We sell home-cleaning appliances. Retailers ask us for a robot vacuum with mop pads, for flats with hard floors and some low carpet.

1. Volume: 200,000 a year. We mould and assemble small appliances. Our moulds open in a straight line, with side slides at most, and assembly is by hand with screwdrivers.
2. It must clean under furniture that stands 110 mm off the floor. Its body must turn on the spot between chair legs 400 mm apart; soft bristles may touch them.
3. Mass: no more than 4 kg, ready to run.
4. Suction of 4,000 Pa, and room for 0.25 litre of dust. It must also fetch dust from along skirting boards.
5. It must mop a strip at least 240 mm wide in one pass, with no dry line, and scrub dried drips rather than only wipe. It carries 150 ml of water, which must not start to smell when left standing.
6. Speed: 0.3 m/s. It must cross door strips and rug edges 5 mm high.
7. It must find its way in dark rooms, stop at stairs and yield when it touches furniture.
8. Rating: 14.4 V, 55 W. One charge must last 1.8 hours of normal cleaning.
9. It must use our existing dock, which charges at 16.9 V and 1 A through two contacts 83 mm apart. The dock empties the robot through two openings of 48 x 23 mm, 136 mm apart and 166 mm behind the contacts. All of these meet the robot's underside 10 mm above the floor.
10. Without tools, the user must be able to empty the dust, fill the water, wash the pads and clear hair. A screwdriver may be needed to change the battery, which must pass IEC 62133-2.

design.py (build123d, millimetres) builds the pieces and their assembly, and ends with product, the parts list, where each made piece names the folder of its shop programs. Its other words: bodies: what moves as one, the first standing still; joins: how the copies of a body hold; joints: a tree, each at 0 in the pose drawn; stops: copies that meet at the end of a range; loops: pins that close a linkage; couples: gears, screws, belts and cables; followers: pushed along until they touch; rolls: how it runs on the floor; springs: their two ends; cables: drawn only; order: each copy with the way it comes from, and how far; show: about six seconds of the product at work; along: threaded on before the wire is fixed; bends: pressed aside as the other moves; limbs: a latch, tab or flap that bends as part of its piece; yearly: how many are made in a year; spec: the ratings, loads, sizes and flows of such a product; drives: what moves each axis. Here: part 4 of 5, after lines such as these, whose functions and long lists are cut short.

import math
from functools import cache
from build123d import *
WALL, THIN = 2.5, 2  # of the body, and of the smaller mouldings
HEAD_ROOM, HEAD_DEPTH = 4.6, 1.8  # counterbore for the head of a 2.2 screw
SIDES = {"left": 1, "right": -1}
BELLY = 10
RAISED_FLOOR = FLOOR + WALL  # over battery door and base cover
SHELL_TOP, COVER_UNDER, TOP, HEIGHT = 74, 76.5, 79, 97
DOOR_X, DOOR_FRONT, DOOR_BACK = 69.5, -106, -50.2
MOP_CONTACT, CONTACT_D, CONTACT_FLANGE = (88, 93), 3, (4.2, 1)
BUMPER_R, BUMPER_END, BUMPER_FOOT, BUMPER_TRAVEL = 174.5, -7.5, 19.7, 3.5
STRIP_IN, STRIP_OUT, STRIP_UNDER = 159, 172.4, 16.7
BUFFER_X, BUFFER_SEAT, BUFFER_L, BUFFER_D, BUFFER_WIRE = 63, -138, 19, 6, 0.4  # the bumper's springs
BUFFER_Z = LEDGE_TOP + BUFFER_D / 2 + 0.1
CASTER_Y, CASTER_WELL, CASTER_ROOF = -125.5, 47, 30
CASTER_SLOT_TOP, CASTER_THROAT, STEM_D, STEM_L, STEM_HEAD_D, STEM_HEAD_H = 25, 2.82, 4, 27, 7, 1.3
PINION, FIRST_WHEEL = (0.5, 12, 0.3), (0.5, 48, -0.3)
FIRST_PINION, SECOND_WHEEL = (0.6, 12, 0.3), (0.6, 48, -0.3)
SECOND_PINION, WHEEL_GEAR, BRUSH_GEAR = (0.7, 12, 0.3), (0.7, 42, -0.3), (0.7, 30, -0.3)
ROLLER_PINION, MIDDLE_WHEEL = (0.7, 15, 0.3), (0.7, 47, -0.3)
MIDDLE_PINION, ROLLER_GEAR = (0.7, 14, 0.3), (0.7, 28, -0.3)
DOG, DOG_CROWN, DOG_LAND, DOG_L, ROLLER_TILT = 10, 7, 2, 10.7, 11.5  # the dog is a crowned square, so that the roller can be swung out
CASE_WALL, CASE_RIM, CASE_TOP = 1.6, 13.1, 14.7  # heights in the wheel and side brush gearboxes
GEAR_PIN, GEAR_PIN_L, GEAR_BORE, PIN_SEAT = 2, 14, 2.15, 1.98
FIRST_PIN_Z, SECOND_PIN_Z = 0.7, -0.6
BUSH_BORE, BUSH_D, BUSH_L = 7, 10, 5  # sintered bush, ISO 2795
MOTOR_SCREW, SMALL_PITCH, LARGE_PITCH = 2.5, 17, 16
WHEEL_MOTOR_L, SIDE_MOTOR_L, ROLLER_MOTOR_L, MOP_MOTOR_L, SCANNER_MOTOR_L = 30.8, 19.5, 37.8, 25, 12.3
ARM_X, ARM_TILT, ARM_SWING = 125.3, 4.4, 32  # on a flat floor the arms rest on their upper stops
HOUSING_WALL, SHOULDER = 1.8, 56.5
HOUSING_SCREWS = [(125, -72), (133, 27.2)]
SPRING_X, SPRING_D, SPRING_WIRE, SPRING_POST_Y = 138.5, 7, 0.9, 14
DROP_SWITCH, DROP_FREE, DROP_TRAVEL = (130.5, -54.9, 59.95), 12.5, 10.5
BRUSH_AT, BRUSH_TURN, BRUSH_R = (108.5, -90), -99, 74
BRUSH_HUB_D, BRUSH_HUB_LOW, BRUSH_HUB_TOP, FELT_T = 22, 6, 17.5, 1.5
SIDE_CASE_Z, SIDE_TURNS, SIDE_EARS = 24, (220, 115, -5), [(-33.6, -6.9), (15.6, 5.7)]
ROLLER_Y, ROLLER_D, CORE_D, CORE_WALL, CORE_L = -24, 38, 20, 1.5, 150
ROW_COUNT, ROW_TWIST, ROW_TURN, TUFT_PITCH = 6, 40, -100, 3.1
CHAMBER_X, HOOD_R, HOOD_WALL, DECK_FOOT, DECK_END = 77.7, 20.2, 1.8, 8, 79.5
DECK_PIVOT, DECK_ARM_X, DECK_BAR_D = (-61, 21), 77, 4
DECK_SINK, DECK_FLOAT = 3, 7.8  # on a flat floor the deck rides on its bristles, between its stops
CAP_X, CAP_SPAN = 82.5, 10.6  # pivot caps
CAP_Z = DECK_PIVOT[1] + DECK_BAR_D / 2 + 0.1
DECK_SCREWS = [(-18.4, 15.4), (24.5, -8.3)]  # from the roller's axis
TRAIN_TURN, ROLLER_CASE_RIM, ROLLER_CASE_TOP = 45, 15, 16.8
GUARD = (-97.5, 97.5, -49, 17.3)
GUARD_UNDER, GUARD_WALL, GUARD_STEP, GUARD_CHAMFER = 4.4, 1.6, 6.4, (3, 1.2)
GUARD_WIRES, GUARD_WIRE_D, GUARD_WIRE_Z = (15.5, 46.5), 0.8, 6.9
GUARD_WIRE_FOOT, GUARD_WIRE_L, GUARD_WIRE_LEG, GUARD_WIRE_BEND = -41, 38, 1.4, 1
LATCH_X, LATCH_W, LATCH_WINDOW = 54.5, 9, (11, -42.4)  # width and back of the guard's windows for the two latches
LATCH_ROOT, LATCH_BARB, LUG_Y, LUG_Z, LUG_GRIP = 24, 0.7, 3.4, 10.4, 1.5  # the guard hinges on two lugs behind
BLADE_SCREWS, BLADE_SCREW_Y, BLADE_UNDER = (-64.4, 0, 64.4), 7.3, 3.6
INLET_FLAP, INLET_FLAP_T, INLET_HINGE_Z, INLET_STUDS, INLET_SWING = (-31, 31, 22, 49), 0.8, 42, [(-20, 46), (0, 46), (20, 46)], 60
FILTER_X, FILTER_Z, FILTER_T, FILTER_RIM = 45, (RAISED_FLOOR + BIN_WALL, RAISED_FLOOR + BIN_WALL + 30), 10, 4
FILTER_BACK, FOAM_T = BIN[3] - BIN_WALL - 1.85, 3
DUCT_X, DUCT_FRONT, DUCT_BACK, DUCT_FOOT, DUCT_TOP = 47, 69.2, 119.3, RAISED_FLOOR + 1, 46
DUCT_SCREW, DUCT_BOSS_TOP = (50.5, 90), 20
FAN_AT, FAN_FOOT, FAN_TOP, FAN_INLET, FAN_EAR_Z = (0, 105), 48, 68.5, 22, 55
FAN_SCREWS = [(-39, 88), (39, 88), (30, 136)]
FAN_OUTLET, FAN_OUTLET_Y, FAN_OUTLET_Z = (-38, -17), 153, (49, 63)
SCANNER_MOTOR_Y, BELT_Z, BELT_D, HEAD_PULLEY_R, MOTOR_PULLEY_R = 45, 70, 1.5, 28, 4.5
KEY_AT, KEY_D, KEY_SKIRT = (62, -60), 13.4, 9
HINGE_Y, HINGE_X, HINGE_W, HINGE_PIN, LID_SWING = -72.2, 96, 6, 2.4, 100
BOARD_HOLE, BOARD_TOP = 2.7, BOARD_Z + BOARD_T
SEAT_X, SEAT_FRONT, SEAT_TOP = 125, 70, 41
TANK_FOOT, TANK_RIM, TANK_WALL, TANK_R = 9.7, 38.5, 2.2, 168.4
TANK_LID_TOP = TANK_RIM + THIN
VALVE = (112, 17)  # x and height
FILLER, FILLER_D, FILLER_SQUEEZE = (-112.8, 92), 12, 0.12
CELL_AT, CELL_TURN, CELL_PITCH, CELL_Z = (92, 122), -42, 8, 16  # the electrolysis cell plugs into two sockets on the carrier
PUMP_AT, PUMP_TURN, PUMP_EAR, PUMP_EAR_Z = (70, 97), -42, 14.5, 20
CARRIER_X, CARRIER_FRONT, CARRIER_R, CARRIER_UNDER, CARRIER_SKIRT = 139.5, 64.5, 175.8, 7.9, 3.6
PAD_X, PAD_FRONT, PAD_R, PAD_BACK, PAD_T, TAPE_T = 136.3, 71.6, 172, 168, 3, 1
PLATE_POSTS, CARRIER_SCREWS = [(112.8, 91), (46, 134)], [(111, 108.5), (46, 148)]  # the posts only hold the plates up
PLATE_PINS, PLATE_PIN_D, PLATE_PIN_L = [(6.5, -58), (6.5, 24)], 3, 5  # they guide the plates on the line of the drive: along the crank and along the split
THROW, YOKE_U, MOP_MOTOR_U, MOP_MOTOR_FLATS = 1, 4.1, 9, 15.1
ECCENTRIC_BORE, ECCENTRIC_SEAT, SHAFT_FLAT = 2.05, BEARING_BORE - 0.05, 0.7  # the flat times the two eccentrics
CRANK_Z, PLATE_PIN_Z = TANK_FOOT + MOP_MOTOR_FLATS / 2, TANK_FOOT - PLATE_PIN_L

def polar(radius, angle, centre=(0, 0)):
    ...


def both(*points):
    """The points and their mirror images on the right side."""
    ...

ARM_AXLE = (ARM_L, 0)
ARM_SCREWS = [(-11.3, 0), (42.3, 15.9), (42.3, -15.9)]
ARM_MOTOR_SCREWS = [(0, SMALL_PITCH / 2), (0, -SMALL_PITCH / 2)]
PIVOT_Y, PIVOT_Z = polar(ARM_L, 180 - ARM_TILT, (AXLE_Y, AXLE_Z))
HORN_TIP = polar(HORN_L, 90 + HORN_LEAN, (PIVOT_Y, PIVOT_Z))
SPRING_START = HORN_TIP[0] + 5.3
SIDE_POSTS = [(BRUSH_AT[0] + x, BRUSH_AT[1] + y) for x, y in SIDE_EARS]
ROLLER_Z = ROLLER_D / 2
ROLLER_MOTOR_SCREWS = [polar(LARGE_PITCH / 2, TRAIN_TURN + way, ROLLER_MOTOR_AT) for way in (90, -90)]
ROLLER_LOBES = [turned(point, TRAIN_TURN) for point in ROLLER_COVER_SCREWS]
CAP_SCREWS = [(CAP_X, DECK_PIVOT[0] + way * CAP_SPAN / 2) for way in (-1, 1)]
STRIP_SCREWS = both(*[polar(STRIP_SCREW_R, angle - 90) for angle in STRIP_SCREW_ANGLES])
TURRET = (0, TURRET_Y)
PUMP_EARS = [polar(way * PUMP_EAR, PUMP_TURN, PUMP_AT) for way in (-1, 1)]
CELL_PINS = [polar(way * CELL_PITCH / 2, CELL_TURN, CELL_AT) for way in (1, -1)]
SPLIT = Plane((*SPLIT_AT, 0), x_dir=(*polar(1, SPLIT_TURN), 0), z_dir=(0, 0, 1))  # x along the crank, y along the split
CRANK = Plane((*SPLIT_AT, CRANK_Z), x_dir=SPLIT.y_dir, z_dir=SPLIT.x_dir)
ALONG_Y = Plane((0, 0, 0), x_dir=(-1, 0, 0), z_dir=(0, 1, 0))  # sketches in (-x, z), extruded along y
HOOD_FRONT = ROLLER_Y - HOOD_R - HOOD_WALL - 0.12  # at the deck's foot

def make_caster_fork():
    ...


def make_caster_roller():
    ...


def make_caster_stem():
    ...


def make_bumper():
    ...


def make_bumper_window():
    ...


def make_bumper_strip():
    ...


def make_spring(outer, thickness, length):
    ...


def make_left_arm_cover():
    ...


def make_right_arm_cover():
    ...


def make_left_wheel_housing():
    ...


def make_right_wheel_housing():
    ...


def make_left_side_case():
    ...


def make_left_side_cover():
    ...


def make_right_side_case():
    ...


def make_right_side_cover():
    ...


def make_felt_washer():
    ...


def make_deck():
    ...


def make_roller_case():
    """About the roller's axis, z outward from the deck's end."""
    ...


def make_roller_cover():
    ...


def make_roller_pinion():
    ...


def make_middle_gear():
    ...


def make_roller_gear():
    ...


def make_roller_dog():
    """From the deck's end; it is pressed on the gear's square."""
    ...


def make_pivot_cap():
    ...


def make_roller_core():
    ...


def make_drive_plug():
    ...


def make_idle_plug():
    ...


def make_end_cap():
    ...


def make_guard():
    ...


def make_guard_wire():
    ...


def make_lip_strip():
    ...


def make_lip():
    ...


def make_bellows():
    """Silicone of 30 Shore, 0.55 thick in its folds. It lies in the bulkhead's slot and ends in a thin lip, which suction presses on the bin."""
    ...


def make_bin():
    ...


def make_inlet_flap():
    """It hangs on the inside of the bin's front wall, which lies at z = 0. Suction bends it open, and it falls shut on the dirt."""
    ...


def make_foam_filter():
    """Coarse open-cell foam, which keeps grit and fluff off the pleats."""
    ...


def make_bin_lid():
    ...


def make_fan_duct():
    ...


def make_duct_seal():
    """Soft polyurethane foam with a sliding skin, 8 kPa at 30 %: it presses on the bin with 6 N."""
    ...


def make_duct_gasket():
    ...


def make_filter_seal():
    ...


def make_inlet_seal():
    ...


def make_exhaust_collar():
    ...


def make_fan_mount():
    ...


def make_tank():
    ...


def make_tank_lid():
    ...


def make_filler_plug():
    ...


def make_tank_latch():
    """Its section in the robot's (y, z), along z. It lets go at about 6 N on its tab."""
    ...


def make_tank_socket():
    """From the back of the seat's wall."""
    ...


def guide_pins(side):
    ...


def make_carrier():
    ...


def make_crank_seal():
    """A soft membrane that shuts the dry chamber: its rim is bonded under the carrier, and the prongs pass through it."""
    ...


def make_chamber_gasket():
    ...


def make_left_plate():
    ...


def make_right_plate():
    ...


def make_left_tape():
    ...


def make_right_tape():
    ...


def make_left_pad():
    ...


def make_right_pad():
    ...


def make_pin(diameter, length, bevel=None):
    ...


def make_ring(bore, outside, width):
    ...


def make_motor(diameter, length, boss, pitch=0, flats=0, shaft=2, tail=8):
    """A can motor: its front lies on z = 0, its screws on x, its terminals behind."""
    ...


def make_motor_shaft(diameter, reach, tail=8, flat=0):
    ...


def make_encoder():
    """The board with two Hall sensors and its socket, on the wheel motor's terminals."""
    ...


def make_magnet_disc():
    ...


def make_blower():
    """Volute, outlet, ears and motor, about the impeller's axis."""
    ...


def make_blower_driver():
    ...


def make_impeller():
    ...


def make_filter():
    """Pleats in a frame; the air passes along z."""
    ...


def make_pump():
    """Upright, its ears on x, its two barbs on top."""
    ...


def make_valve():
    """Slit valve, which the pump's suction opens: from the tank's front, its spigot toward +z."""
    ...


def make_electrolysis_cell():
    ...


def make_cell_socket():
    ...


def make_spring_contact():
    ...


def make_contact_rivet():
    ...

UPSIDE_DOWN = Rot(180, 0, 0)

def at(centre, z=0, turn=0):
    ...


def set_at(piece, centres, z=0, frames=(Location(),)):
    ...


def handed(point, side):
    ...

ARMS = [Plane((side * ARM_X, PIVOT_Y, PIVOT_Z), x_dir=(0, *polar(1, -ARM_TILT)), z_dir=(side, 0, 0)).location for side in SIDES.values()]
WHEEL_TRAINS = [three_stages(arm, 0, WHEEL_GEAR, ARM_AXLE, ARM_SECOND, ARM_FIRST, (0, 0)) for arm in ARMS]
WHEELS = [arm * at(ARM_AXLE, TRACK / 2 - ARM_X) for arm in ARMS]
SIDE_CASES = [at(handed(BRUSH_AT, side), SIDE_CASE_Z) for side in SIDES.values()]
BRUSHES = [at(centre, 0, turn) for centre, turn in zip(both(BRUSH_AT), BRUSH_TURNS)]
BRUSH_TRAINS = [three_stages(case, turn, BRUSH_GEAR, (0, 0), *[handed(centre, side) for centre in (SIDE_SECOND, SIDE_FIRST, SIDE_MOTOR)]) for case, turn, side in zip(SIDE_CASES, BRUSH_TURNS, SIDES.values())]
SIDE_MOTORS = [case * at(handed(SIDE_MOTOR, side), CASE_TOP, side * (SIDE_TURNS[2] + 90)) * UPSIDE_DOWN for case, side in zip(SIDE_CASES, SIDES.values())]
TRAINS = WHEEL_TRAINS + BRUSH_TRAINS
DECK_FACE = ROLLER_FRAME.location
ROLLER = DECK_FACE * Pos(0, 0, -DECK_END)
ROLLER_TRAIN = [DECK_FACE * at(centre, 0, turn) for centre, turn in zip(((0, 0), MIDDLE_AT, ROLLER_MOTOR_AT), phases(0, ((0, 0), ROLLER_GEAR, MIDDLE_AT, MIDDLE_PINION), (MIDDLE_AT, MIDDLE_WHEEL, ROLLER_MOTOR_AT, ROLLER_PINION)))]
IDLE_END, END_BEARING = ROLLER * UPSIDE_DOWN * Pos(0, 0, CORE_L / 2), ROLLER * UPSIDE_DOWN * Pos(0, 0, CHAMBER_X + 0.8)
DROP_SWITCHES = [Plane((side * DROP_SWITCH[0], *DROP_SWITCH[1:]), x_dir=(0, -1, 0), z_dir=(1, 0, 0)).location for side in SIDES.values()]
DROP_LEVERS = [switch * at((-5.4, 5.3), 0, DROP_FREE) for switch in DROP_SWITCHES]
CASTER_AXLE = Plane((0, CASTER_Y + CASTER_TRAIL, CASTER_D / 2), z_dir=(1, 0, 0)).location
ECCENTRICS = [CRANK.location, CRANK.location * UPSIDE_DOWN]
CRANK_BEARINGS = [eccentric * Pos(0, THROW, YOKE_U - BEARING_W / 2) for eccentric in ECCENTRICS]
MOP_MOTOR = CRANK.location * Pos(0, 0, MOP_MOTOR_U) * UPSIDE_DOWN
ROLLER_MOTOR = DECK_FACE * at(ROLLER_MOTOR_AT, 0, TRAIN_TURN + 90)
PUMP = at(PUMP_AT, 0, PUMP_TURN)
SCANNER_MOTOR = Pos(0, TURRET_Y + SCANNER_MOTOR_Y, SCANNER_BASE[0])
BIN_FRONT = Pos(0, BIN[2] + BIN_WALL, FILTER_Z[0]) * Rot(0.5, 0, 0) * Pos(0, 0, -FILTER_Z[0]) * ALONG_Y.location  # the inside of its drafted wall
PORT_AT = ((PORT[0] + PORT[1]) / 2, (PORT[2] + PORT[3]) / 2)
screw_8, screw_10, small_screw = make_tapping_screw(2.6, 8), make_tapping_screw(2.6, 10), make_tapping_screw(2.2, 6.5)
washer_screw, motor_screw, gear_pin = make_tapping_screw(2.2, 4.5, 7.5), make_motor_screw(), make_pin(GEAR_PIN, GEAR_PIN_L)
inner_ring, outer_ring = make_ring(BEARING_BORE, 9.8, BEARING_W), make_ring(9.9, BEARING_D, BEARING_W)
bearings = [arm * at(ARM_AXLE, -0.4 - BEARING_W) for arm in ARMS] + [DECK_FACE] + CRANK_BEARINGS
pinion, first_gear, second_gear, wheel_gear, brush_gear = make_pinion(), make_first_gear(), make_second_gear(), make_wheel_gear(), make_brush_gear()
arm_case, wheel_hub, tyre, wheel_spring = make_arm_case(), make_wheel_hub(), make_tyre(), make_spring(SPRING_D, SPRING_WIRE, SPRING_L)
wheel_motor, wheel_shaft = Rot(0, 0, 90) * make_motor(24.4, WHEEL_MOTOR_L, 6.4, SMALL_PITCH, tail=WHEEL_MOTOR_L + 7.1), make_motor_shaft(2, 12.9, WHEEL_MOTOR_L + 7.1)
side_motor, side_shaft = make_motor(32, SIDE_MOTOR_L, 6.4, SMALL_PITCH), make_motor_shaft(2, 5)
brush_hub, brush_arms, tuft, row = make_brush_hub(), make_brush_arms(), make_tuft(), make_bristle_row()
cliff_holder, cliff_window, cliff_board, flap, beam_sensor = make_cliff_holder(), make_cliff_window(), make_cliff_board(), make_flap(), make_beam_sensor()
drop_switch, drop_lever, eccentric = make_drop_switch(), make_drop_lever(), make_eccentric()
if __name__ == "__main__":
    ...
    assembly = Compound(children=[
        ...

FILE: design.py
        # bumper and caster
        Location() * make_bumper(),  # Bumper-1
        Location() * make_bumper_window(),  # Bumper window-1
        Location() * make_bumper_strip(),  # Bumper strip-1
        *set_at(UPSIDE_DOWN * small_screw, STRIP_SCREWS, STRIP_UNDER + HEAD_DEPTH),  # Strip screw
        *[Plane((side * BUFFER_X, BUFFER_SEAT, BUFFER_Z), z_dir=(0, -1, 0)).location * make_spring(BUFFER_D, BUFFER_WIRE, BUFFER_L) for side in SIDES.values()],  # Bumper spring
        Pos(0, CASTER_Y) * make_caster_fork(),  # Caster fork-1
        CASTER_AXLE * make_caster_roller(),  # Caster roller-1
        CASTER_AXLE * Pos(0, 0, -14) * make_pin(3, 28),  # Caster axle-1
        Pos(0, CASTER_Y, CASTER_SLOT_TOP) * make_caster_stem(),  # Caster stem-1
        # the gears that wheels (1, 2) and side brushes (3, 4) share
        *[train[3] * pinion for train in TRAINS],  # Pinion
        *[train[2] * first_gear for train in TRAINS],  # First gear
        *[train[1] * second_gear for train in TRAINS],  # Second gear
        *[train[2] * Pos(0, 0, FIRST_PIN_Z) * gear_pin for train in TRAINS],  # First pin
        *[train[1] * Pos(0, 0, SECOND_PIN_Z) * gear_pin for train in TRAINS],  # Second pin
        *[seat_frame * inner_ring for seat_frame in bearings],  # Inner ring
        *[seat_frame * outer_ring for seat_frame in bearings],  # Outer ring
        # wheels
        *[arm * arm_case for arm in ARMS],  # Arm case
        ARMS[0] * make_left_arm_cover(),  # Left arm cover-1
        ARMS[1] * make_right_arm_cover(),  # Right arm cover-1
        *set_at(small_screw, ARM_SCREWS, CASE_TOP, ARMS),  # Arm screw
        *[arm * wheel_motor for arm in ARMS],  # Wheel motor
        *[arm * wheel_shaft for arm in ARMS],  # Wheel motor shaft
        *[arm * at((0, 0), -WHEEL_MOTOR_L, turn) * make_encoder() for arm, turn in zip(ARMS, (0, 180))],  # Encoder
        *set_at(make_magnet_disc(), [(0, 0)], -WHEEL_MOTOR_L, ARMS),  # Magnet disc
        *set_at(motor_screw, ARM_MOTOR_SCREWS, CASE_WALL, ARMS),  # Wheel motor screw
        *[train[0] * wheel_gear for train in WHEEL_TRAINS],  # Wheel gear
        *[wheel * wheel_hub for wheel in WHEELS],  # Wheel hub
        *[wheel * tyre for wheel in WHEELS],  # Tyre
        *set_at(UPSIDE_DOWN * screw_8, [ARM_AXLE], -15.6, ARMS),  # Hub screw
        Location() * make_left_wheel_housing(),  # Left wheel housing-1
        Location() * make_right_wheel_housing(),  # Right wheel housing-1
        *set_at(screw_8, both(*HOUSING_SCREWS), PIVOT_Z + HOUSING_WALL),  # Housing screw
        *[Plane((side * SPRING_X, SPRING_START, HORN_TIP[1]), z_dir=(0, 1, 0)).location * wheel_spring for side in SIDES.values()],  # Wheel spring
        *[switch * drop_switch for switch in DROP_SWITCHES],  # Drop switch
        *[lever * drop_lever for lever in DROP_LEVERS],  # Drop lever
        # side brushes
        SIDE_CASES[0] * make_left_side_case(),  # Left side case-1
        SIDE_CASES[1] * make_right_side_case(),  # Right side case-1
        SIDE_CASES[0] * make_left_side_cover(),  # Left side cover-1
        SIDE_CASES[1] * make_right_side_cover(),  # Right side cover-1
        *set_at(screw_10, both(*SIDE_POSTS), SIDE_CASE_Z + CASE_TOP),  # Side screw
        *[motor * side_motor for motor in SIDE_MOTORS],  # Side motor
        *[motor * side_shaft for motor in SIDE_MOTORS],  # Side motor shaft
        *set_at(motor_screw, both((SMALL_PITCH / 2, 0)), CASE_TOP - CASE_RIM, SIDE_MOTORS),  # Side motor screw
        *set_at(make_ring(BUSH_BORE, BUSH_D, BUSH_L), [(0, 0)], CASE_WALL - BUSH_L, SIDE_CASES),  # Brush bush
        *[train[0] * brush_gear for train in BRUSH_TRAINS],  # Brush gear
        *set_at(make_felt_washer(), both(BRUSH_AT), BRUSH_HUB_TOP),  # Felt washer
        BRUSHES[0] * brush_hub,  # Left brush hub-1
        BRUSHES[1] * brush_hub,  # Right brush hub-1
        *[brush * brush_arms for brush in BRUSHES],  # Brush arms
        *[brush * Rot(0, 0, angle) * tuft for brush in BRUSHES for angle in (0, 120, 240)],  # Tuft
        # roller deck
        Location() * make_deck(),  # Deck-1
        *set_at(make_pivot_cap(), both((CAP_X, DECK_PIVOT[0])), CAP_Z),  # Pivot cap
        *set_at(small_screw, both(*CAP_SCREWS), CAP_Z + THIN),  # Cap screw
        DECK_FACE * make_roller_case(),  # Roller case-1
        DECK_FACE * make_roller_cover(),  # Roller cover-1
        *set_at(small_screw, DECK_SCREWS, THIN, [DECK_FACE]),  # Deck screw
        *set_at(small_screw, ROLLER_LOBES, ROLLER_CASE_TOP, [DECK_FACE]),  # Roller cover screw
        ROLLER_MOTOR * make_motor(27.7, ROLLER_MOTOR_L, 10, LARGE_PITCH, shaft=2.3),  # Roller motor-1
        ROLLER_TRAIN[2] * make_motor_shaft(2.3, 14.6),  # Roller motor shaft-1
        *set_at(motor_screw, ROLLER_MOTOR_SCREWS, THIN, [DECK_FACE]),  # Roller motor screw
        ROLLER_TRAIN[2] * make_roller_pinion(),  # Roller pinion-1
        ROLLER_TRAIN[1] * make_middle_gear(),  # Middle gear-1
        ROLLER_TRAIN[1] * Pos(0, 0, ROLLER_CASE_TOP - GEAR_PIN_L) * gear_pin,  # Middle pin-1
        ROLLER_TRAIN[0] * make_roller_gear(),  # Roller gear-1
        ROLLER_TRAIN[0] * make_roller_dog(),  # Roller dog-1
        ROLLER * make_roller_core(),  # Roller core-1
        *[ROLLER * Rot(0, 0, ROW_TURN + k * 360 / ROW_COUNT) * row for k in range(0, ROW_COUNT, 2)],  # Stiff bristle row
        *[ROLLER * Rot(0, 0, ROW_TURN + k * 360 / ROW_COUNT) * row for k in range(1, ROW_COUNT, 2)],  # Soft bristle row
        ROLLER * Pos(0, 0, CORE_L / 2) * make_drive_plug(),  # Drive plug-1
        IDLE_END * make_idle_plug(),  # Idle plug-1
        IDLE_END * Pos(0, 0, -6.5) * make_pin(3, 16),  # Roller pin-1
        END_BEARING * make_end_cap(),  # End cap-1
        END_BEARING * make_ring(3.04, 6, 4),  # Roller bush-1
        Location() * make_guard(),  # Guard-1
        *set_at(make_guard_wire(), both(*[(x, GUARD_WIRE_FOOT) for x in GUARD_WIRES]), GUARD_WIRE_Z),  # Guard wire
        Location() * make_lip(),  # Lip-1
        Location() * make_lip_strip(),  # Lip strip-1
        *set_at(UPSIDE_DOWN * small_screw, [(x, BLADE_SCREW_Y) for x in BLADE_SCREWS], BLADE_UNDER + HEAD_DEPTH),  # Lip screw
        # air way
        ALONG_Y.location * make_bellows(),  # Bellows-1
        Location() * make_bin(),  # Bin-1
        Location() * make_bin_lid(),  # Bin lid-1
        ALONG_Y.location * Pos(0, 0, FILTER_BACK - FILTER_T) * make_filter(),  # Filter-1
        ALONG_Y.location * Pos(0, 0, FILTER_BACK - FILTER_T - FOAM_T) * make_foam_filter(),  # Foam filter-1
        BIN_FRONT * make_inlet_flap(),  # Inlet flap-1
        ALONG_Y.location * Pos(0, 0, FILTER_BACK) * make_filter_seal(),  # Filter seal-1
        *[at(centre, 0, turn) * flap for centre, turn in zip(both(PORT_AT), (0, 180))],  # Flap
        Location() * make_fan_duct(),  # Fan duct-1
        Pos(0, 0, RAISED_FLOOR) * make_duct_gasket(),  # Duct gasket-1
        *set_at(screw_8, both(DUCT_SCREW), DUCT_BOSS_TOP + THIN),  # Duct screw
        ALONG_Y.location * Pos(0, 0, DUCT_FRONT - 2.9) * make_duct_seal(),  # Duct seal-1
        at(FAN_AT, DUCT_TOP) * make_inlet_seal(),  # Inlet seal-1
        Plane.XZ.location * Pos(0, 0, -FAN_OUTLET_Y - 6) * make_exhaust_collar(),  # Exhaust collar-1
        at(FAN_AT) * make_blower(),  # Blower-1
        at(FAN_AT) * make_impeller(),  # Impeller-1
        at(FAN_AT, FAN_TOP) * make_blower_driver(),  # Blower driver-1
        *set_at(make_fan_mount(), FAN_SCREWS, FAN_EAR_Z - 2),  # Fan mount
        *set_at(screw_10, FAN_SCREWS, FAN_EAR_Z + THIN),  # Fan screw
        # water and mop
        PUMP * make_pump(),  # Pump-1
        *set_at(screw_8, PUMP_EARS, PUMP_EAR_Z + THIN),  # Pump screw
        Pos(VALVE[0], SEAT_FRONT - WALL) * make_tank_socket(),  # Tank socket-1
        *set_at(make_spring_contact(), both(MOP_CONTACT)),  # Spring contact
        Location() * make_tank(),  # Tank-1
        Location() * make_tank_lid(),  # Tank lid-1
        at(FILLER, TANK_LID_TOP - 1) * make_filler_plug(),  # Filler plug-1
        Plane.YZ.location * make_tank_latch(),  # Tank latch-1
        Plane((VALVE[0], SEAT_FRONT + 0.75, VALVE[1]), z_dir=(0, -1, 0)).location * make_valve(),  # Valve-1
        at(CELL_AT, CELL_Z, CELL_TURN) * make_electrolysis_cell(),  # Electrolysis cell-1
        *set_at(make_cell_socket(), CELL_PINS, CARRIER_UNDER - 0.2),  # Cell socket
        Location() * make_carrier(),  # Carrier-1
        *set_at(UPSIDE_DOWN * small_screw, both(*CARRIER_SCREWS), CARRIER_UNDER),  # Carrier screw
        *set_at(make_contact_rivet(), both(MOP_CONTACT), TANK_FOOT - 0.7),  # Contact rivet
        MOP_MOTOR * make_motor(20.1, MOP_MOTOR_L, 6.15, flats=MOP_MOTOR_FLATS),  # Mop motor-1
        MOP_MOTOR * make_motor_shaft(2, 16, flat=SHAFT_FLAT),  # Mop motor shaft-1
        *[place * eccentric for place in ECCENTRICS],  # Eccentric
        Location() * make_left_plate(),  # Left plate-1
        Location() * make_right_plate(),  # Right plate-1
        *set_at(washer_screw, both(*PLATE_POSTS), TANK_FOOT + 0.15),  # Plate screw
        *set_at(make_pin(PLATE_PIN_D, PLATE_PIN_L), guide_pins(1) + guide_pins(-1), PLATE_PIN_Z),  # Plate pin
        Pos(0, 0, CARRIER_UNDER - 0.5) * make_crank_seal(),  # Crank seal-1
        Pos(0, 0, TANK_FOOT) * make_chamber_gasket(),  # Chamber gasket-1
        Pos(0, 0, PAD_T) * make_left_tape(),  # Left tape-1
        Pos(0, 0, PAD_T) * make_right_tape(),  # Right tape-1
        Location() * make_left_pad(),  # Left pad-1
        Location() * make_right_pad(),  # Right pad-1
    ])


# ================================================================ product
def copies(name, *numbers):
    return [f"{name}-{number}" for number in numbers]


def every(name, count):
    return copies(name, *range(1, count + 1))


def made(folder, material, finish):
    return {"folder": folder, "material": material, "finish": finish}


def bought(name, material, finish, grams, **more):
    return {"bought": name, "material": material, "finish": finish, "grams": grams, **more}


def tapped(pitch, turn=0):
    return [{"male": False, "d": MOTOR_SCREW, "pitch": 0.45, "from": [*polar(pitch / 2, turn + way), 0], "to": [*polar(pitch / 2, turn + way), -4]} for way in (0, 180)]


def origin(frame):
    return list(frame.position)


def axis(frame):
    return list(Plane(frame).z_dir)


def hinge(name, on, frame, **more):
    return {"name": name, "type": "hinge", "on": on, "moves": name, "at": origin(frame), "axis": axis(frame), **more}


def slide(name, on, point, way, travel, **more):
    return {"name": name, "type": "slide", "on": on, "moves": name, "at": list(point), "axis": list(way), "range": list(travel), **more}


def about_x(y, z, way=1):
    return Plane((0, y, z), z_dir=(way, 0, 0)).location


def put(names, way=None, travel=20, **more):
    names = [names] if isinstance(names, str) else names
    return {"put": names, "from": list(way), "travel": travel, **more} if way else {"put": names, **more}


def group(name, *steps):
    return {"group": name, "steps": list(steps)}


ABOVE, BELOW, FRONT, REAR, LEFT, RIGHT = (0, 0, 1), (0, 0, -1), (0, -1, 0), (0, 1, 0), (1, 0, 0), (-1, 0, 0)
GREY, DARK, BLACK, NATURAL = "#3a3a3c plastic", "#2b2b2d plastic", "#1c1c1e plastic", "#e6e3da plastic"
POM = "acetal (POM)"
WHEEL_MOTOR = "brushed DC motor 370 with knurled shaft and tail shaft, 12 V, 5300 rpm at 0.0045 Nm"
ENCODER = "Hall encoder for 370 motor, 3.3 V, two channels, with 22-pole magnet disc"
SIDE_BRUSH_MOTOR = "brushed DC motor RF-500 with knurled shaft, 12 V, 4600 rpm at 0.002 Nm"

ROLLER_DRIVE = "brushed DC motor RS-385 with knurled 14.6 shaft, 12 V, 7900 rpm at 0.008 Nm"
MOP_DRIVE = "brushed DC motor 130 with neodymium magnets and long flatted shaft, 12 V, 2400 rpm at 0.004 Nm"
SCANNER = "laser distance scanner with DC motor and belt, 5 V, 1.5 W, 300 rpm"
BLOWER = "brushless motor with centrifugal fan and driver, 14.4 V 30 W, 4000 Pa"
BEARING = "ball bearing 687-2RS 7 x 14 x 5"
MICROSWITCH = "lever microswitch 12.8 x 5.8, 1 A, with leads"
TACT_SWITCH = "surface-mount tact switch 6 x 6 x 7.3 with square head, 1.6 N"
WASHER_SCREW = bought("washer-head thread-forming screw 2.2 x 4.5", "steel", "zinc steel", 0.35, threads=[{"male": True, "d": 2.2, "pitch": -0.8, "from": [0, 0, 0], "to": [0, 0, -4.5]}])
BRISTLE_ROW = "tufted nylon bristle strip, 150 long"

pieces = {
    "Chassis": made("chassis", "ABS", GREY),
    "Base cover": made("base_cover", "ABS", GREY),
    "Battery door": made("battery_door", "ABS", GREY),
    "Charging plate": {**made("charging_plate", "brass C260", "nickel"), "set": True},
    "Cliff holder": made("cliff_holder", "ABS", BLACK),
    "Cliff window": made("cliff_window", "PC", "#0c0c0e plastic"),
    "Cliff board": made("cliff_board", "FR4", "green plastic"),
    "Main board": made("main_board", "FR4", "green plastic"),
    "Key": made("key", "ABS", DARK),
    "Top shell": made("top_shell", "ABS", BLACK),
    "Lid": made("lid", "ABS", BLACK),
    "Front cover": made("front_cover", "ABS", BLACK),
    "Turret cap": made("turret_cap", "ABS", BLACK),
    "Turret ring": made("turret_ring", "aluminium 5052-H32", "aluminium"),
    "Bumper": made("bumper", "ABS", DARK),
    "Bumper window": made("bumper_window", "PC", "#0c0c0e plastic"),
    "Bumper strip": made("bumper_strip", "ABS", GREY),
    "Bumper spring": made("bumper_spring", "spring steel", "steel"),
    "Caster fork": made("caster_fork", POM, DARK),
    "Caster roller": made("caster_roller", "PA6", BLACK),
    "Caster stem": made("caster_stem", "cold-heading steel C10C", "zinc steel"),
    "Pinion": made("pinion", POM, NATURAL),
    "First gear": made("first_gear", "PA6", NATURAL),
    "Second gear": made("second_gear", POM, NATURAL),
    "Wheel gear": made("wheel_gear", "PA6", NATURAL),
    "Brush gear": made("brush_gear", "PA6", NATURAL),
    "Arm case": made("arm_case", "PC-ABS", BLACK),
    "Left arm cover": made("left_arm_cover", "PC-ABS", BLACK),
    "Right arm cover": made("right_arm_cover", "PC-ABS", BLACK),
    "Wheel hub": made("wheel_hub", "ABS", BLACK),
    "Tyre": made("tyre", "TPE", "#19191a rubber"),
    "Left wheel housing": made("left_wheel_housing", "ABS", BLACK),
    "Right wheel housing": made("right_wheel_housing", "ABS", BLACK),
    "Wheel spring": made("wheel_spring", "spring steel", "steel"),
    "Left side case": made("left_side_case", "ABS", BLACK),
    "Right side case": made("right_side_case", "ABS", BLACK),
    "Left side cover": made("left_side_cover", "ABS", BLACK),
    "Right side cover": made("right_side_cover", "ABS", BLACK),
    "Felt washer": made("felt_washer", "felt", "#8a8a86 felt"),
    "Left brush hub": made("brush_hub", "PP", "#554b46 plastic"),
    "Right brush hub": made("brush_hub", "PP", "#4c5668 plastic"),
    "Brush arms": made("brush_arms", "TPE", "#444446 rubber"),
    "Deck": made("deck", "ABS", DARK),
    "Pivot cap": made("pivot_cap", POM, BLACK),
    "Roller case": made("roller_case", "PC-ABS", BLACK),
    "Roller cover": made("roller_cover", "PC-ABS", BLACK),
    "Roller pinion": made("roller_pinion", POM, NATURAL),
    "Middle gear": made("middle_gear", "PA6", NATURAL),
    "Roller gear": made("roller_gear", POM, NATURAL),
    "Roller dog": made("roller_dog", POM, NATURAL),
    "Roller core": made("roller_core", "ABS", "#6e6e72 plastic"),
    "Drive plug": made("drive_plug", "ABS", GREY),
    "Idle plug": made("idle_plug", "ABS", GREY),
    "End cap": made("end_cap", POM, GREY),
    "Guard": made("guard", "ABS", GREY),
    "Guard wire": made("guard_wire", "stainless steel 304", "steel"),
    "Lip": made("lip", "rubber EPDM", "#2a2a2c rubber"),
    "Lip strip": made("lip_strip", "ABS", GREY),
    "Bellows": made("bellows", "silicone", "#2a2a2c rubber"),
    "Bin": made("bin", "PC", "clear"),
    "Bin lid": made("bin_lid", "ABS", GREY),
    "Flap": made("flap", "TPE", "#3e3e40 rubber"),
    "Inlet flap": made("inlet_flap", "TPE", "#3e3e40 rubber"),
    "Foam filter": made("foam_filter", "foam", "#202020 foam"),
    "Fan duct": made("fan_duct", "ABS", BLACK),
    "Duct seal": made("duct_seal", "foam", "#202020 foam"),
    "Duct gasket": made("duct_gasket", "foam", "#202020 foam"),
    "Filter seal": made("filter_seal", "foam", "#202020 foam"),
    "Inlet seal": made("inlet_seal", "foam", "#202020 foam"),
    "Exhaust collar": made("exhaust_collar", "foam", "#202020 foam"),
    "Fan mount": made("fan_mount", "rubber EPDM", "black rubber"),
    "Tank socket": made("tank_socket", "silicone", "#d8d8d4 rubber"),
    "Tank": made("tank", "ABS", DARK),
    "Tank lid": made("tank_lid", "ABS", DARK),
    "Tank latch": made("tank_latch", "ABS", GREY),
    "Filler plug": made("filler_plug", "silicone", "#55555a rubber"),
    "Carrier": made("carrier", "ABS", DARK),
    "Crank seal": made("crank_seal", "rubber EPDM", "black rubber"),
    "Chamber gasket": made("chamber_gasket", "foam", "#202020 foam"),
    "Eccentric": made("eccentric", "sintered steel", "steel"),
    "Left plate": made("left_plate", "ABS", DARK),
    "Right plate": made("right_plate", "ABS", DARK),
    "Left tape": made("left_tape", "fabric", "#202020 fabric"),
    "Right tape": made("right_tape", "fabric", "#202020 fabric"),
    "Left pad": made("left_pad", "fabric", "#c3c6bf fabric"),
    "Right pad": made("right_pad", "fabric", "#c3c6bf fabric"),
    "Battery": bought("lithium-ion pack 4S2P 18650, 14.4 V 5200 mAh, with protection board, thermistor, three contact pads and a keyed end", "steel", "#2a5caa plastic", 400),
    "Battery socket": bought("leaf-spring battery connector, 3 contacts, 6 A, with lead", "PBT-GF30", BLACK, 1.5),
    "Wheel motor": bought(WHEEL_MOTOR, "steel", "zinc steel", 51, threads=tapped(SMALL_PITCH)),
    "Wheel motor shaft": bought(WHEEL_MOTOR, "steel", "steel", 1.2),
    "Encoder": bought(ENCODER, "FR4", "green plastic", 3),
    "Magnet disc": bought(ENCODER, "ferrite", "#38383a plastic", 1.1),
    "Side motor": bought(SIDE_BRUSH_MOTOR, "steel", "zinc steel", 45, threads=tapped(SMALL_PITCH)),
    "Side motor shaft": bought(SIDE_BRUSH_MOTOR, "steel", "steel", 0.3),
    "Roller motor": bought(ROLLER_DRIVE, "steel", "zinc steel", 74, threads=tapped(LARGE_PITCH)),
    "Roller motor shaft": bought(ROLLER_DRIVE, "steel", "steel", 0.7),
    "Mop motor": bought(MOP_DRIVE, "steel", "zinc steel", 17),
    "Mop motor shaft": bought(MOP_DRIVE, "steel", "steel", 0.6),
    "Scanner base": bought(SCANNER, "ABS", BLACK, 75),
    "Scanner head": bought(SCANNER, "ABS", BLACK, 70),
    "Scanner motor": bought(SCANNER, "steel", "zinc steel", 22),
    "Scanner pulley": bought(SCANNER, POM, NATURAL, 1),
    "Scanner belt": bought(SCANNER, "rubber", "black rubber", 0.5),
    "Blower": bought(BLOWER, "PBT-GF30", BLACK, 125),
    "Impeller": bought(BLOWER, "PBT-GF30", NATURAL, 25),
    "Blower driver": bought(BLOWER, "FR4", "green plastic", 10),
    "Pump": bought("miniature diaphragm water pump 12 V 1 W", "PP", NATURAL, 35),
    "Filter": bought("pleated HEPA filter 90 x 30 x 10", "paper", "#f2f2ee plastic", 14),
    "Valve": bought("tank outlet valve with silicone slit, 2 mm bore, opens at 0.03 bar", "ABS", NATURAL, 0.5),
    "Electrolysis cell": bought("titanium electrolysis cell 12 V 0.5 W", "titanium", "steel", 2.5),
    "Speaker": bought("mylar loudspeaker 28 mm, 8 ohm, 1 W", "steel", "black plastic", 5.5),
    "Drop switch": bought(MICROSWITCH, "PBT-GF30", BLACK, 0.7),
    "Drop lever": bought(MICROSWITCH, "stainless steel 304", "steel", 0.1),
    "Key switch": bought(TACT_SWITCH, "PA6", BLACK, 0.25),
    "Key switch button": bought(TACT_SWITCH, "PA6", BLACK, 0.05),
    "Bumper sensor": bought("slotted optical switch, 8 mm gap, 3.3 V", "PC", BLACK, 0.6),
    "Wall sensor": bought("infrared distance sensor, 3.3 V", "PC", BLACK, 1.6),
    "Spring contact": bought("spring-loaded contact pin, 2 A, pressed in by 1 mm", "brass", "gold", 0.4),
    "Contact rivet": bought("contact rivet 6 x 2, nickel plated", "brass", "nickel", 0.2),
    "Cell socket": bought("pin receptacle for a 2 mm pin, gold plated", "brass", "gold", 0.2),
    "Roller plug": bought("JST PH side-entry header with plug, 2 pins, 2 A, red", "PA6", "#b8322e plastic", 0.3),
    "Mop plug": bought("JST PH side-entry header with plug, 2 pins, 2 A, blue", "PA6", "#2a5caa plastic", 0.3),
    "Speaker plug": bought("JST PH side-entry header with plug, 2 pins, 2 A, yellow", "PA6", "#e0b82e plastic", 0.3),
    "Drop switch plug": bought("JST PH side-entry header with plug, 2 pins, 2 A, black", "PA6", BLACK, 0.3),
    "Bumper plug": bought("JST EH side-entry header with plug, 3 pins, 3 A", "PA6", NATURAL, 0.4),
    "Wall plug": bought("JST EH side-entry header with plug, 3 pins, 3 A, black", "PA6", BLACK, 0.4),
    "Three-pin plug": bought("JST PH side-entry header with plug, 3 pins, 2 A", "PA6", NATURAL, 0.4),
    "Battery plug": bought("JST VH side-entry header with plug, 3 pins, 10 A", "PA6", NATURAL, 1.8),
    "Motor plug": bought("JST EH side-entry header with plug, 2 pins, 3 A", "PA6", NATURAL, 0.3),
    "Four-pin plug": bought("JST PH side-entry header with plug, 4 pins, 2 A", "PA6", NATURAL, 0.5),
    "Five-pin plug": bought("JST PH side-entry header with plug, 5 pins, 2 A", "PA6", NATURAL, 0.6),
    "Six-pin plug": bought("JST PH side-entry header with plug, 6 pins, 2 A", "PA6", NATURAL, 0.7),
    "Seven-pin plug": bought("JST PH side-entry header with plug, 7 pins, 2 A", "PA6", NATURAL, 0.8),
    "Tuft": bought("nylon bristle tuft, 44 long", "PA6", "#101012 plastic", 0.3),
    "Stiff bristle row": bought(BRISTLE_ROW + ", stiff", "PA6", "#141416 plastic", 3),
    "Soft bristle row": bought(BRISTLE_ROW + ", soft", "PA6", "#4a1fb8 plastic", 3),
    "Inner ring": bought(BEARING, "bearing steel 100Cr6", "steel", 1.1),
    "Outer ring": bought(BEARING, "bearing steel 100Cr6", "steel", 1.9),
    "Brush bush": bought("sintered bronze bush 7 x 10 x 5", "sintered bronze", "bronze", 1.3),
    "Roller bush": bought("sintered bronze bush 3 x 6 x 4", "sintered bronze", "bronze", 0.6),
    "Lid magnet": {"bought": "MAGNET 6x2"},
    "Shell magnet": {"bought": "MAGNET 6x2"},
    "Plate pin": {"bought": "ISO2338 3x5", "finish": "stainless steel"},
    "Caster axle": {"bought": "ISO2338 3x28"},
    "Roller pin": {"bought": "ISO2338 3x16"},
    "Turret screw": {"bought": "TAPPING 2.2x8", "finish": "blackened steel"},
    "Cover screw": WASHER_SCREW,
    "Plate screw": WASHER_SCREW,
    **{f"{name} pin": {"bought": "ISO2338 2x14"} for name in ("First", "Second", "Middle")},
    **{f"{name} motor screw": {"bought": "ISO7045 M2.5x5"} for name in ("Wheel", "Side", "Roller")},  # set with thread lock
    **{f"{name} screw": {"bought": "TAPPING 2.6x8"} for name in ("Hub", "Housing", "Duct", "Pump")},
    **{f"{name} screw": {"bought": "TAPPING 2.6x10", "finish": "blackened steel"} for name in ("Tower", "Side", "Fan")},
    **{f"{name} screw": {"bought": "TAPPING 2.2x6.5", "finish": "blackened steel"} for name in ("Door", "Sensor", "Board", "Scanner", "Strip", "Arm", "Cap", "Deck", "Roller cover", "Lip", "Carrier")},
}

BRISTLE_ROWS = every("Stiff bristle row", 3) + every("Soft bristle row", 3)
BOARD_PLUGS = every("Drop switch plug", 2) + every("Three-pin plug", 4) + every("Bumper plug", 2) + every("Six-pin plug", 2) + every("Motor plug", 3) + ["Roller plug-1", "Mop plug-1", "Speaker plug-1", "Wall plug-1", "Four-pin plug-1", "Five-pin plug-1", "Seven-pin plug-1", "Battery plug-1"]
SCANNER_PARTS = ["Scanner base-1", "Scanner head-1", "Scanner motor-1", "Scanner pulley-1", "Scanner belt-1"]

bodies = {
    "frame": ["Chassis-1"],  # with the mop module, which slides out to the rear when its latch is pressed
    "lid": ["Lid-1", "Lid magnet-1"],
    "bin": ["Bin-1", "Bin lid-1", "Filter-1", "Filter seal-1", "Foam filter-1", "Inlet flap-1", *every("Flap", 2)],
    "bumper": ["Bumper-1", "Bumper window-1", "Bumper strip-1", *every("Strip screw", 6)],
    "caster": ["Caster fork-1", "Caster axle-1", "Caster stem-1"],
    "caster roller": ["Caster roller-1"],
    "scanner": ["Scanner head-1"],
    "scanner rotor": ["Scanner pulley-1"],
    "fan": ["Impeller-1"],
    "deck": ["Deck-1", "Roller case-1", "Roller cover-1", "Roller motor-1", "Middle pin-1", "Outer ring-3", "End cap-1", "Roller bush-1", "Guard-1", "Lip-1", "Lip strip-1",
             *every("Deck screw", 2), *every("Roller cover screw", 3), *every("Roller motor screw", 2), *every("Guard wire", 4), *every("Lip screw", 3)],
    "roller": ["Roller gear-1", "Roller dog-1", "Inner ring-3", "Roller core-1", "Drive plug-1", "Idle plug-1", "Roller pin-1", *BRISTLE_ROWS],
    "middle gear": ["Middle gear-1"],
    "roller rotor": ["Roller motor shaft-1", "Roller pinion-1"],
    "mop crank": ["Mop motor shaft-1", *every("Eccentric", 2), *copies("Inner ring", 4, 5)],
}
joins = [
    ["Base cover-1", "Chassis-1", "weld"],
    ["Wall sensor-1", "Chassis-1", "glue"],
    ["Battery socket-1", "Chassis-1", "glue"],
    ["Tank socket-1", "Chassis-1", "press"],
    *[[name, "Chassis-1", "glue"] for name in every("Cliff holder", 4)],
    *[[name, f"Cliff holder-{k // 2 + 1}", "glue"] for k, name in enumerate(every("Cliff window", 8))],
    *[[name, "Chassis-1", "stake"] for name in every("Charging plate", 2)],  # its tabs are folded over
    *[[name, "Chassis-1", "glue"] for name in every("Felt washer", 2)],
    *[[name, "Main board-1", "solder"] for name in BOARD_PLUGS + every("Key switch", 2)],
    ["Turret ring-1", "Turret cap-1", "glue"],
    ["Speaker-1", "Top shell-1", "glue"],
    ["Lid magnet-1", "Lid-1", "glue"],
    ["Shell magnet-1", "Top shell-1", "glue"],
    ["Bumper window-1", "Bumper-1", "weld"],
    ["Caster stem-1", "Caster fork-1", "press"],
    ["Caster axle-1", "Caster fork-1", "snap"],
    ["Caster stem-1", "Chassis-1", "snap"],  # it pulls out at about 20 N
    ["Outer ring-3", "Roller case-1", "press"],
    ["Inner ring-3", "Roller gear-1", "press"],
    ["Roller dog-1", "Roller gear-1", "press"],
    ["Middle pin-1", "Roller case-1", "press"],
    ["Roller pinion-1", "Roller motor shaft-1", "press"],
    ["Drive plug-1", "Roller core-1", "glue"],
    ["Idle plug-1", "Roller core-1", "glue"],
    ["Roller pin-1", "Idle plug-1", "press"],
    ["Roller bush-1", "End cap-1", "press"],
    *[[name, "Roller core-1", "glue"] for name in BRISTLE_ROWS],
    ["Filter seal-1", "Filter-1", "glue"],
    ["Duct gasket-1", "Fan duct-1", "glue"],
    ["Guard-1", "Deck-1", "snap"],
    *[[name, "Guard-1", "glue"] for name in every("Guard wire", 4)],
    ["Bin lid-1", "Bin-1", "snap"],
    ["Inlet flap-1", "Bin-1", "snap"],
    *[[name, "Bin-1", "snap"] for name in every("Flap", 2)],
    ["Duct seal-1", "Fan duct-1", "glue"],
    ["Inlet seal-1", "Fan duct-1", "glue"],
    ["Exhaust collar-1", "Blower-1", "glue"],
    ["Tank lid-1", "Tank-1", "weld"],
    ["Tank latch-1", "Tank lid-1", "weld"],
    ["Tank latch-1", "Chassis-1", "snap"],
    ["Filler plug-1", "Tank lid-1", "press"],
    ["Valve-1", "Tank-1", "glue"],
    ["Electrolysis cell-1", "Tank-1", "glue"],
    *[[name, "Carrier-1", "glue"] for name in every("Contact rivet", 2) + every("Cell socket", 2) + ["Crank seal-1", "Chamber gasket-1"]],
]
joints = [
    hinge("lid", "frame", about_x(HINGE_Y, COVER_UNDER), range=[0, LID_SWING], holds_by="hand"),
    slide("bin", "frame", (0, PORT_AT[1], RAISED_FLOOR), ABOVE, (0, TOP - BELLY), comes_out=True, holds_by="hand", after={"lid": LID_SWING}),
    slide("bumper", "frame", (0, -BUMPER_R, BUFFER_Z), REAR, (0, BUMPER_TRAVEL)),  # it also yields to either side, riding back in its vees, and swings about either post
    hinge("caster", "frame", Pos(0, CASTER_Y, CASTER_ROOF)),
    hinge("caster roller", "caster", CASTER_AXLE),
    hinge("scanner", "frame", at(TURRET, BELT_Z)),
    hinge("scanner rotor", "frame", SCANNER_MOTOR),
    hinge("fan", "frame", at(FAN_AT, FAN_OUTLET_Z[1])),
    hinge("deck", "frame", about_x(*DECK_PIVOT), range=[-DECK_SINK, DECK_FLOAT], holds_by="load", lifted=True),
    *[hinge(name, "deck", frame) for name, frame in zip(("roller", "middle gear", "roller rotor"), ROLLER_TRAIN)],
    hinge("mop crank", "frame", CRANK.location),
]
couples = [
    {"follows": "middle gear", "drive": "roller", "ratio": -ROLLER_GEAR[1] / MIDDLE_PINION[1], "between": ["Middle gear-1", "Roller gear-1"]},
    {"follows": "roller rotor", "drive": "middle gear", "ratio": -MIDDLE_WHEEL[1] / ROLLER_PINION[1], "between": ["Roller pinion-1", "Middle gear-1"]},
    {"follows": "scanner rotor", "drive": "scanner", "between": ["Scanner pulley-1", "Scanner head-1"], "belt": "Scanner belt-1"},
]
drives = [
    {"joint": "roller", "by": ["Roller motor-1", "Roller motor shaft-1"], "rated": 0.043, "peak": 0.12, "speed": 7600},  # 6.3 : 1, limited to 2 A
    {"joint": "mop crank", "by": ["Mop motor-1", "Mop motor shaft-1"], "rated": 0.004, "peak": 0.012, "speed": 14400},
    {"joint": "scanner", "by": ["Scanner motor-1", "Scanner pulley-1"], "rated": 0.003, "peak": 0.012, "speed": 1800},
    {"joint": "fan", "by": ["Blower-1", "Impeller-1"], "rated": 0.012, "peak": 0.02, "speed": 108000},
]
stops = [
    {"joint": "lid", "at": 0, "between": ["Lid-1", "Top shell-1"]},
    {"joint": "lid", "at": LID_SWING, "between": ["Lid-1", "Top shell-1"]},
    {"joint": "bumper", "at": 0, "between": ["Bumper strip-1", "Chassis-1"]},
    {"joint": "bumper", "at": BUMPER_TRAVEL, "between": ["Bumper-1", "Chassis-1"]},
    {"joint": "deck", "at": -DECK_SINK, "between": ["Roller cover-1", "Chassis-1"]},
    {"joint": "deck", "at": DECK_FLOAT, "between": ["Roller cover-1", "Left wheel housing-1"]},
]
limbs = [
    {"name": "inlet flap", "of": "Inlet flap-1", "box": [[INLET_FLAP[0] - 1, INLET_FLAP[2] - 1, -0.1], [INLET_FLAP[1] + 1, INLET_HINGE_Z, INLET_FLAP_T + 0.1]],
     "at": [0, INLET_HINGE_Z, INLET_FLAP_T / 2], "axis": list(RIGHT), "range": [0, INLET_SWING]},
    *[{"name": f"{hand} guard latch", "of": "Deck-1", "box": [[side * LATCH_X - LATCH_W / 2 - 0.5, GUARD[2], GUARD_UNDER], [side * LATCH_X + LATCH_W / 2 + 0.5, HOOD_FRONT + 3.5, LATCH_ROOT - 0.5]],
       "at": [side * LATCH_X, HOOD_FRONT + 1.5, LATCH_ROOT - 0.5], "axis": list(LEFT), "range": [0, 3.7]} for hand, side in SIDES.items()],
]
loops, followers, springs, wheel_steps, brush_steps, side_brushes = [], [], [], [], [], []


def three_stage_drive(name, on, n, case, output, teeth, motor, frames, **rating):
    """Bodies, joints, couples and joins of the gearbox that wheels and side brushes share."""
    shafts = [name, f"{name} second gear", f"{name} first gear", f"{name} rotor"]
    gears = [output, f"Second gear-{n}", f"First gear-{n}", f"Pinion-{n}"]
    ratios = [teeth[1] / SECOND_PINION[1], SECOND_WHEEL[1] / FIRST_PINION[1], FIRST_WHEEL[1] / PINION[1]]
    bodies.update({shafts[1]: [gears[1]], shafts[2]: [gears[2]], shafts[3]: [gears[3], motor[1]]})
    joints.extend(hinge(shaft, on, frame) for shaft, frame in zip(shafts, frames))
    couples.extend({"follows": shafts[k + 1], "drive": shafts[k], "ratio": -ratio, "between": [gears[k + 1], gears[k]]} for k, ratio in enumerate(ratios))
    joins.extend([[gears[3], motor[1], "press"], [f"First pin-{n}", case, "press"], [f"Second pin-{n}", case, "press"]])
    drives.append({"joint": name, "by": motor, **rating})


for n, (hand, side) in enumerate(SIDES.items(), 1):
    Hand, outside, inside, two, three = hand.capitalize(), (side, 0, 0), (-side, 0, 0), (2 * n - 1, 2 * n), range(3 * n - 2, 3 * n + 1)
    arm, case, cover, housing = f"{hand} arm", f"Arm case-{n}", f"{Hand} arm cover-1", f"{Hand} wheel housing-1"
    motor, rings = [f"Wheel motor-{n}", f"Wheel motor shaft-{n}"], [f"Inner ring-{n}", f"Outer ring-{n}"]

    # sprung wheel arm with its drop switch; the robot's weight holds it up, and its spring gives the tyre 12 N, which leaves no more than 5 N for the mop
    bodies[arm] = [case, cover, motor[0], rings[1], f"Encoder-{n}", f"First pin-{n}", f"Second pin-{n}", *copies("Arm screw", *three), *copies("Wheel motor screw", *two)]
    bodies[f"{hand} wheel"] = [f"Wheel gear-{n}", f"Wheel hub-{n}", f"Tyre-{n}", f"Hub screw-{n}", rings[0]]
    bodies[f"{hand} drop lever"] = [f"Drop lever-{n}"]
    joints += [hinge(arm, "frame", Pos(side * ARM_X, 0) * about_x(PIVOT_Y, PIVOT_Z, -1), range=[0, ARM_SWING], holds_by="load", lifted=True),
               hinge(f"{hand} drop lever", "frame", DROP_LEVERS[n - 1], range=[-DROP_TRAVEL, 0])]
    three_stage_drive(f"{hand} wheel", arm, n, case, f"Wheel gear-{n}", WHEEL_GEAR, motor, WHEEL_TRAINS[n - 1], rated=0.19, peak=0.5, speed=570)  # 56 : 1, limited to 0.8 A
    joins += [[rings[1], case, "press"], [rings[0], f"Wheel gear-{n}", "press"], [f"Tyre-{n}", f"Wheel hub-{n}", "overmould"], [f"Encoder-{n}", motor[0], "solder"], [f"Drop switch-{n}", housing, "glue"]]
    bodies[f"{hand} wheel rotor"].append(f"Magnet disc-{n}")
    joins.append([f"Magnet disc-{n}", motor[1], "press"])
    stops += [{"joint": arm, "at": 0, "between": [case, housing]}, {"joint": arm, "at": ARM_SWING, "between": [cover, housing]}]
    followers.append({"joint": f"{hand} drop lever", "between": [f"Drop lever-{n}", cover], "toward": 1})
    springs.append({"copy": f"Wheel spring-{n}", "from": [arm, [side * SPRING_X, SPRING_START, HORN_TIP[1]]], "to": ["frame", [side * SPRING_X, SPRING_POST_Y, HORN_TIP[1]]]})
    springs.append({"copy": f"Bumper spring-{n}", "from": ["frame", [side * BUFFER_X, BUFFER_SEAT, BUFFER_Z]], "to": ["bumper", [side * BUFFER_X, BUFFER_SEAT - BUFFER_L, BUFFER_Z]]})
    wheel_steps += [
        group(f"{hand} wheel", put(f"Wheel hub-{n}"), put(f"Tyre-{n}", in_place="poured")),  # injected round the hub in its mould
        group(arm, put(case), put(motor, inside, 50), put(copies("Wheel motor screw", *two), outside), put([f"Encoder-{n}", f"Magnet disc-{n}"], inside), put(f"Pinion-{n}", outside), put(rings, inside),
              put([f"First pin-{n}", f"Second pin-{n}"], outside), put(f"Wheel gear-{n}", outside, 30), put(f"Second gear-{n}", outside), put(f"First gear-{n}", outside),
              put(cover, outside), put(copies("Arm screw", *three), outside), put(f"@{hand} wheel", inside, 45), put(f"Hub screw-{n}", inside)),
        put(f"@{arm}", ABOVE, 70),
        group(f"{hand} housing", put(housing), put([f"Drop switch-{n}", f"Drop lever-{n}"], ABOVE)),
        put(f"@{hand} housing", ABOVE, 45), put(copies("Housing screw", n, n + 2), ABOVE, 40), put(f"Wheel spring-{n}", ABOVE),
    ]

    # side brush
    case, cover, hub, motor, tufts = f"{Hand} side case-1", f"{Hand} side cover-1", f"{Hand} brush hub-1", [f"Side motor-{n}", f"Side motor shaft-{n}"], copies("Tuft", *three)
    bodies[f"{hand} brush"] = [f"Brush gear-{n}", hub, f"Brush arms-{n}", *tufts]
    three_stage_drive(f"{hand} brush", "frame", n + 2, case, f"Brush gear-{n}", BRUSH_GEAR, motor, BRUSH_TRAINS[n - 1], rated=0.06, peak=0.3, speed=690)  # 40 : 1
    joins += [[f"Brush bush-{n}", case, "press"], [hub, f"Brush gear-{n}", "snap"], [f"Brush arms-{n}", hub, "press"], *[[name, f"Brush arms-{n}", "overmould"] for name in tufts]]
    brush_steps += [
        group(f"{hand} side motor", put(cover), put(motor, ABOVE), put(copies("Side motor screw", *two), BELOW), put(f"Pinion-{n + 2}", BELOW)),
        group(f"{hand} side drive", put(case), put(f"Brush bush-{n}", ABOVE), put([f"First pin-{n + 2}", f"Second pin-{n + 2}"], ABOVE), put(f"Brush gear-{n}", ABOVE, 35), put(f"Second gear-{n + 2}", ABOVE), put(f"First gear-{n + 2}", ABOVE), put(f"@{hand} side motor", ABOVE)),
        put(f"@{hand} side drive", ABOVE, 60), put(copies("Side screw", n, n + 2), ABOVE, 40),
    ]
    side_brushes += [
        group(f"{hand} brush arms", put(tufts), put(f"Brush arms-{n}", in_place="poured")),  # injected round the tufts in their mould
        group(f"{hand} brush", put(hub), put(f"@{hand} brush arms", ABOVE)),
        put(f"@{hand} brush", BELOW),
    ]

    # mop plate, shaken along the split by a ball bearing on an eccentric; its two steel pins run in greased slots, 82 apart and 2.4 beside the drive
    plate, yoke = f"{hand} plate", f"{hand} yoke ring"
    bodies[plate] = [f"{Hand} plate-1", f"{Hand} tape-1", f"{Hand} pad-1", *copies("Plate screw", n, n + 2), *copies("Plate pin", *two)]
    bodies[yoke] = [f"Outer ring-{n + 3}"]
    joints += [slide(plate, "frame", (*guide_pins(side)[0], CARRIER_UNDER), SPLIT.y_dir, (-THROW, THROW)), hinge(yoke, "mop crank", CRANK_BEARINGS[n - 1])]
    loops.append({"type": "slot", "between": [plate, yoke], "at": origin(CRANK_BEARINGS[n - 1]), "axis": list(SPLIT.x_dir), "along": list(ABOVE)})
    joins += [[f"Eccentric-{n}", "Mop motor shaft-1", "glue"], [f"Inner ring-{n + 3}", f"Eccentric-{n}", "glue"], [f"{Hand} tape-1", f"{Hand} plate-1", "glue"]]
    joins += [[name, f"{Hand} plate-1", "press"] for name in copies("Plate pin", *two)]
    joins.append([f"{Hand} pad-1", f"{Hand} tape-1", "sew"])  # hook and loop: the pad peels off for washing

    # key
    bodies[f"{hand} key"] = [f"Key-{n}", f"Key switch button-{n}"]
    joints.append(slide(f"{hand} key", "frame", (*handed(KEY_AT, side), BOARD_TOP), BELOW, (0, 0.25)))
    joins.append([f"Key-{n}", f"Key switch button-{n}", "press"])

CRANK_END, MOTOR_END = tuple(-SPLIT.x_dir), tuple(SPLIT.x_dir)
order = [
    put("Chassis-1"),
    put(every("Spring contact", 2), BELOW), put("Base cover-1", BELOW), put("Battery socket-1", BELOW, 50), put(every("Charging plate", 2), BELOW), put(every("Felt washer", 2), BELOW),
    *[group(f"cliff {n}", put(f"Cliff holder-{n}"), put(copies("Cliff window", 2 * n - 1, 2 * n), ABOVE)) for n in range(1, 5)],
    put(every("Cliff board", 4), BELOW), *[put(f"@cliff {n}", BELOW) for n in range(1, 5)],
    put("Tank socket-1", ABOVE, 60), put("Wall sensor-1", ABOVE, 45), put(every("Bumper spring", 2), ABOVE, 40),
    put(every("Bumper sensor", 2), ABOVE, 45), put(every("Sensor screw", 2), ABOVE, 40),
    group("caster roller", put("Caster roller-1"), put("Caster axle-1", LEFT, 30)),
    group("caster", put("Caster fork-1"), put("Caster stem-1", BELOW, 45), put("@caster roller", BELOW, 25)),
    put("@caster", BELOW, 50),
    group("end bearing", put("End cap-1"), put("Roller bush-1", LEFT, 10)),
    group("roller", put("Roller core-1"), *[put(name, tuple(Plane(ROLLER * Rot(0, 0, ROW_TURN + k * 360 / ROW_COUNT)).x_dir), 30) for name, k in zip(BRISTLE_ROWS, (0, 2, 4, 1, 3, 5))],
          put("Drive plug-1", LEFT), put("Idle plug-1", RIGHT), put("Roller pin-1", RIGHT), put("@end bearing", RIGHT)),
    group("roller drive", put("Roller case-1"), put(["Roller motor-1", "Roller motor shaft-1"], RIGHT), put(every("Roller motor screw", 2), LEFT), put("Roller pinion-1", LEFT),
          put(["Inner ring-3", "Outer ring-3"], RIGHT), put("Middle pin-1", LEFT), put("Roller gear-1", LEFT, 30), put("Roller dog-1", RIGHT), put("Middle gear-1", LEFT)),
    group("deck", put("Deck-1"), put("@roller drive", LEFT, 45), put(every("Deck screw", 2), LEFT, 30),
          put("Roller cover-1", LEFT), put(every("Roller cover screw", 3), LEFT), put("Bellows-1", REAR)),
    put("@deck", ABOVE, 70), put(every("Pivot cap", 2), ABOVE, 45), put(every("Cap screw", 4), ABOVE, 45),
    *wheel_steps, *brush_steps,
    group("duct", put("Fan duct-1"), put("Duct gasket-1", BELOW), put("Duct seal-1", FRONT), put("Inlet seal-1", ABOVE)),
    put("@duct", ABOVE, 60), put(every("Duct screw", 2), ABOVE, 60), put(every("Fan mount", 3), ABOVE),
    group("blower", put(["Blower-1", "Impeller-1", "Blower driver-1"]), put("Exhaust collar-1", REAR)),
    put("@blower", ABOVE, 30), put(every("Fan screw", 3), ABOVE, 30), put("Pump-1", ABOVE, 60), put(every("Pump screw", 2), ABOVE, 60),
    group("board", put("Main board-1"), put(BOARD_PLUGS, ABOVE), *[put([f"Key switch-{n}", f"Key switch button-{n}"], ABOVE) for n in (1, 2)], put(every("Key", 2), ABOVE)),
    put("@board", ABOVE), put(every("Board screw", 4), ABOVE, 30),
    group("lid", put("Lid-1"), put("Lid magnet-1", BELOW)),
    group("top", put("Top shell-1"), put("Shell magnet-1", ABOVE), put("@lid", ABOVE), put("Front cover-1", ABOVE), put(every("Cover screw", 3), BELOW, 60), put("Turret cap-1", ABOVE), put(every("Turret screw", 3), BELOW, 65),
          put("Turret ring-1", ABOVE), put("Speaker-1", BELOW, 60), put(SCANNER_PARTS, BELOW, 80), put(every("Scanner screw", 4), BELOW, 60)),
    group("filter", put("Filter-1"), put("Filter seal-1", REAR)),
    group("bin", put("Bin-1"), put(every("Flap", 2), BELOW), put("Inlet flap-1", path=[[0, 10, 0], [0, 0, 55]]), put("@filter", ABOVE, 60), put("Foam filter-1", ABOVE, 60), put("Bin lid-1", ABOVE)),
    put("@bin", ABOVE, 75), put("@top", ABOVE, 70), put(every("Tower screw", 8), BELOW, 70),
    group("bumper", put("Bumper-1"), put("Bumper window-1", REAR)),
    put("@bumper", FRONT, 180), put("Bumper strip-1", BELOW), put(every("Strip screw", 6), BELOW),
    put("Battery-1", BELOW, 55), put("Battery door-1", path=[[0, 1.3, 0], [0, 0, -20]], turn={"at": [0, DOOR_FRONT, BELLY], "axis": list(RIGHT), "angle": 12}), put(every("Door screw", 2), BELOW),
    put("@roller", path=[[x, 0, z] for x, z in (polar(10.5, 180 + ROLLER_TILT), (0, -40))], turn={"at": [DECK_END - DOG_CROWN, ROLLER_Y, ROLLER_Z - DOG / 4], "axis": list(FRONT), "angle": ROLLER_TILT}),
    group("guard", put("Guard-1"), put(every("Guard wire", 4), ABOVE), put("Lip-1", BELOW), put("Lip strip-1", BELOW), put(every("Lip screw", 3), BELOW)),
    put("@guard", path=[[0, LUG_GRIP + 0.3, -0.2], [0, 0, -25]], turn={"at": [0, LUG_Y, LUG_Z], "axis": list(LEFT), "angle": 8}), *side_brushes,
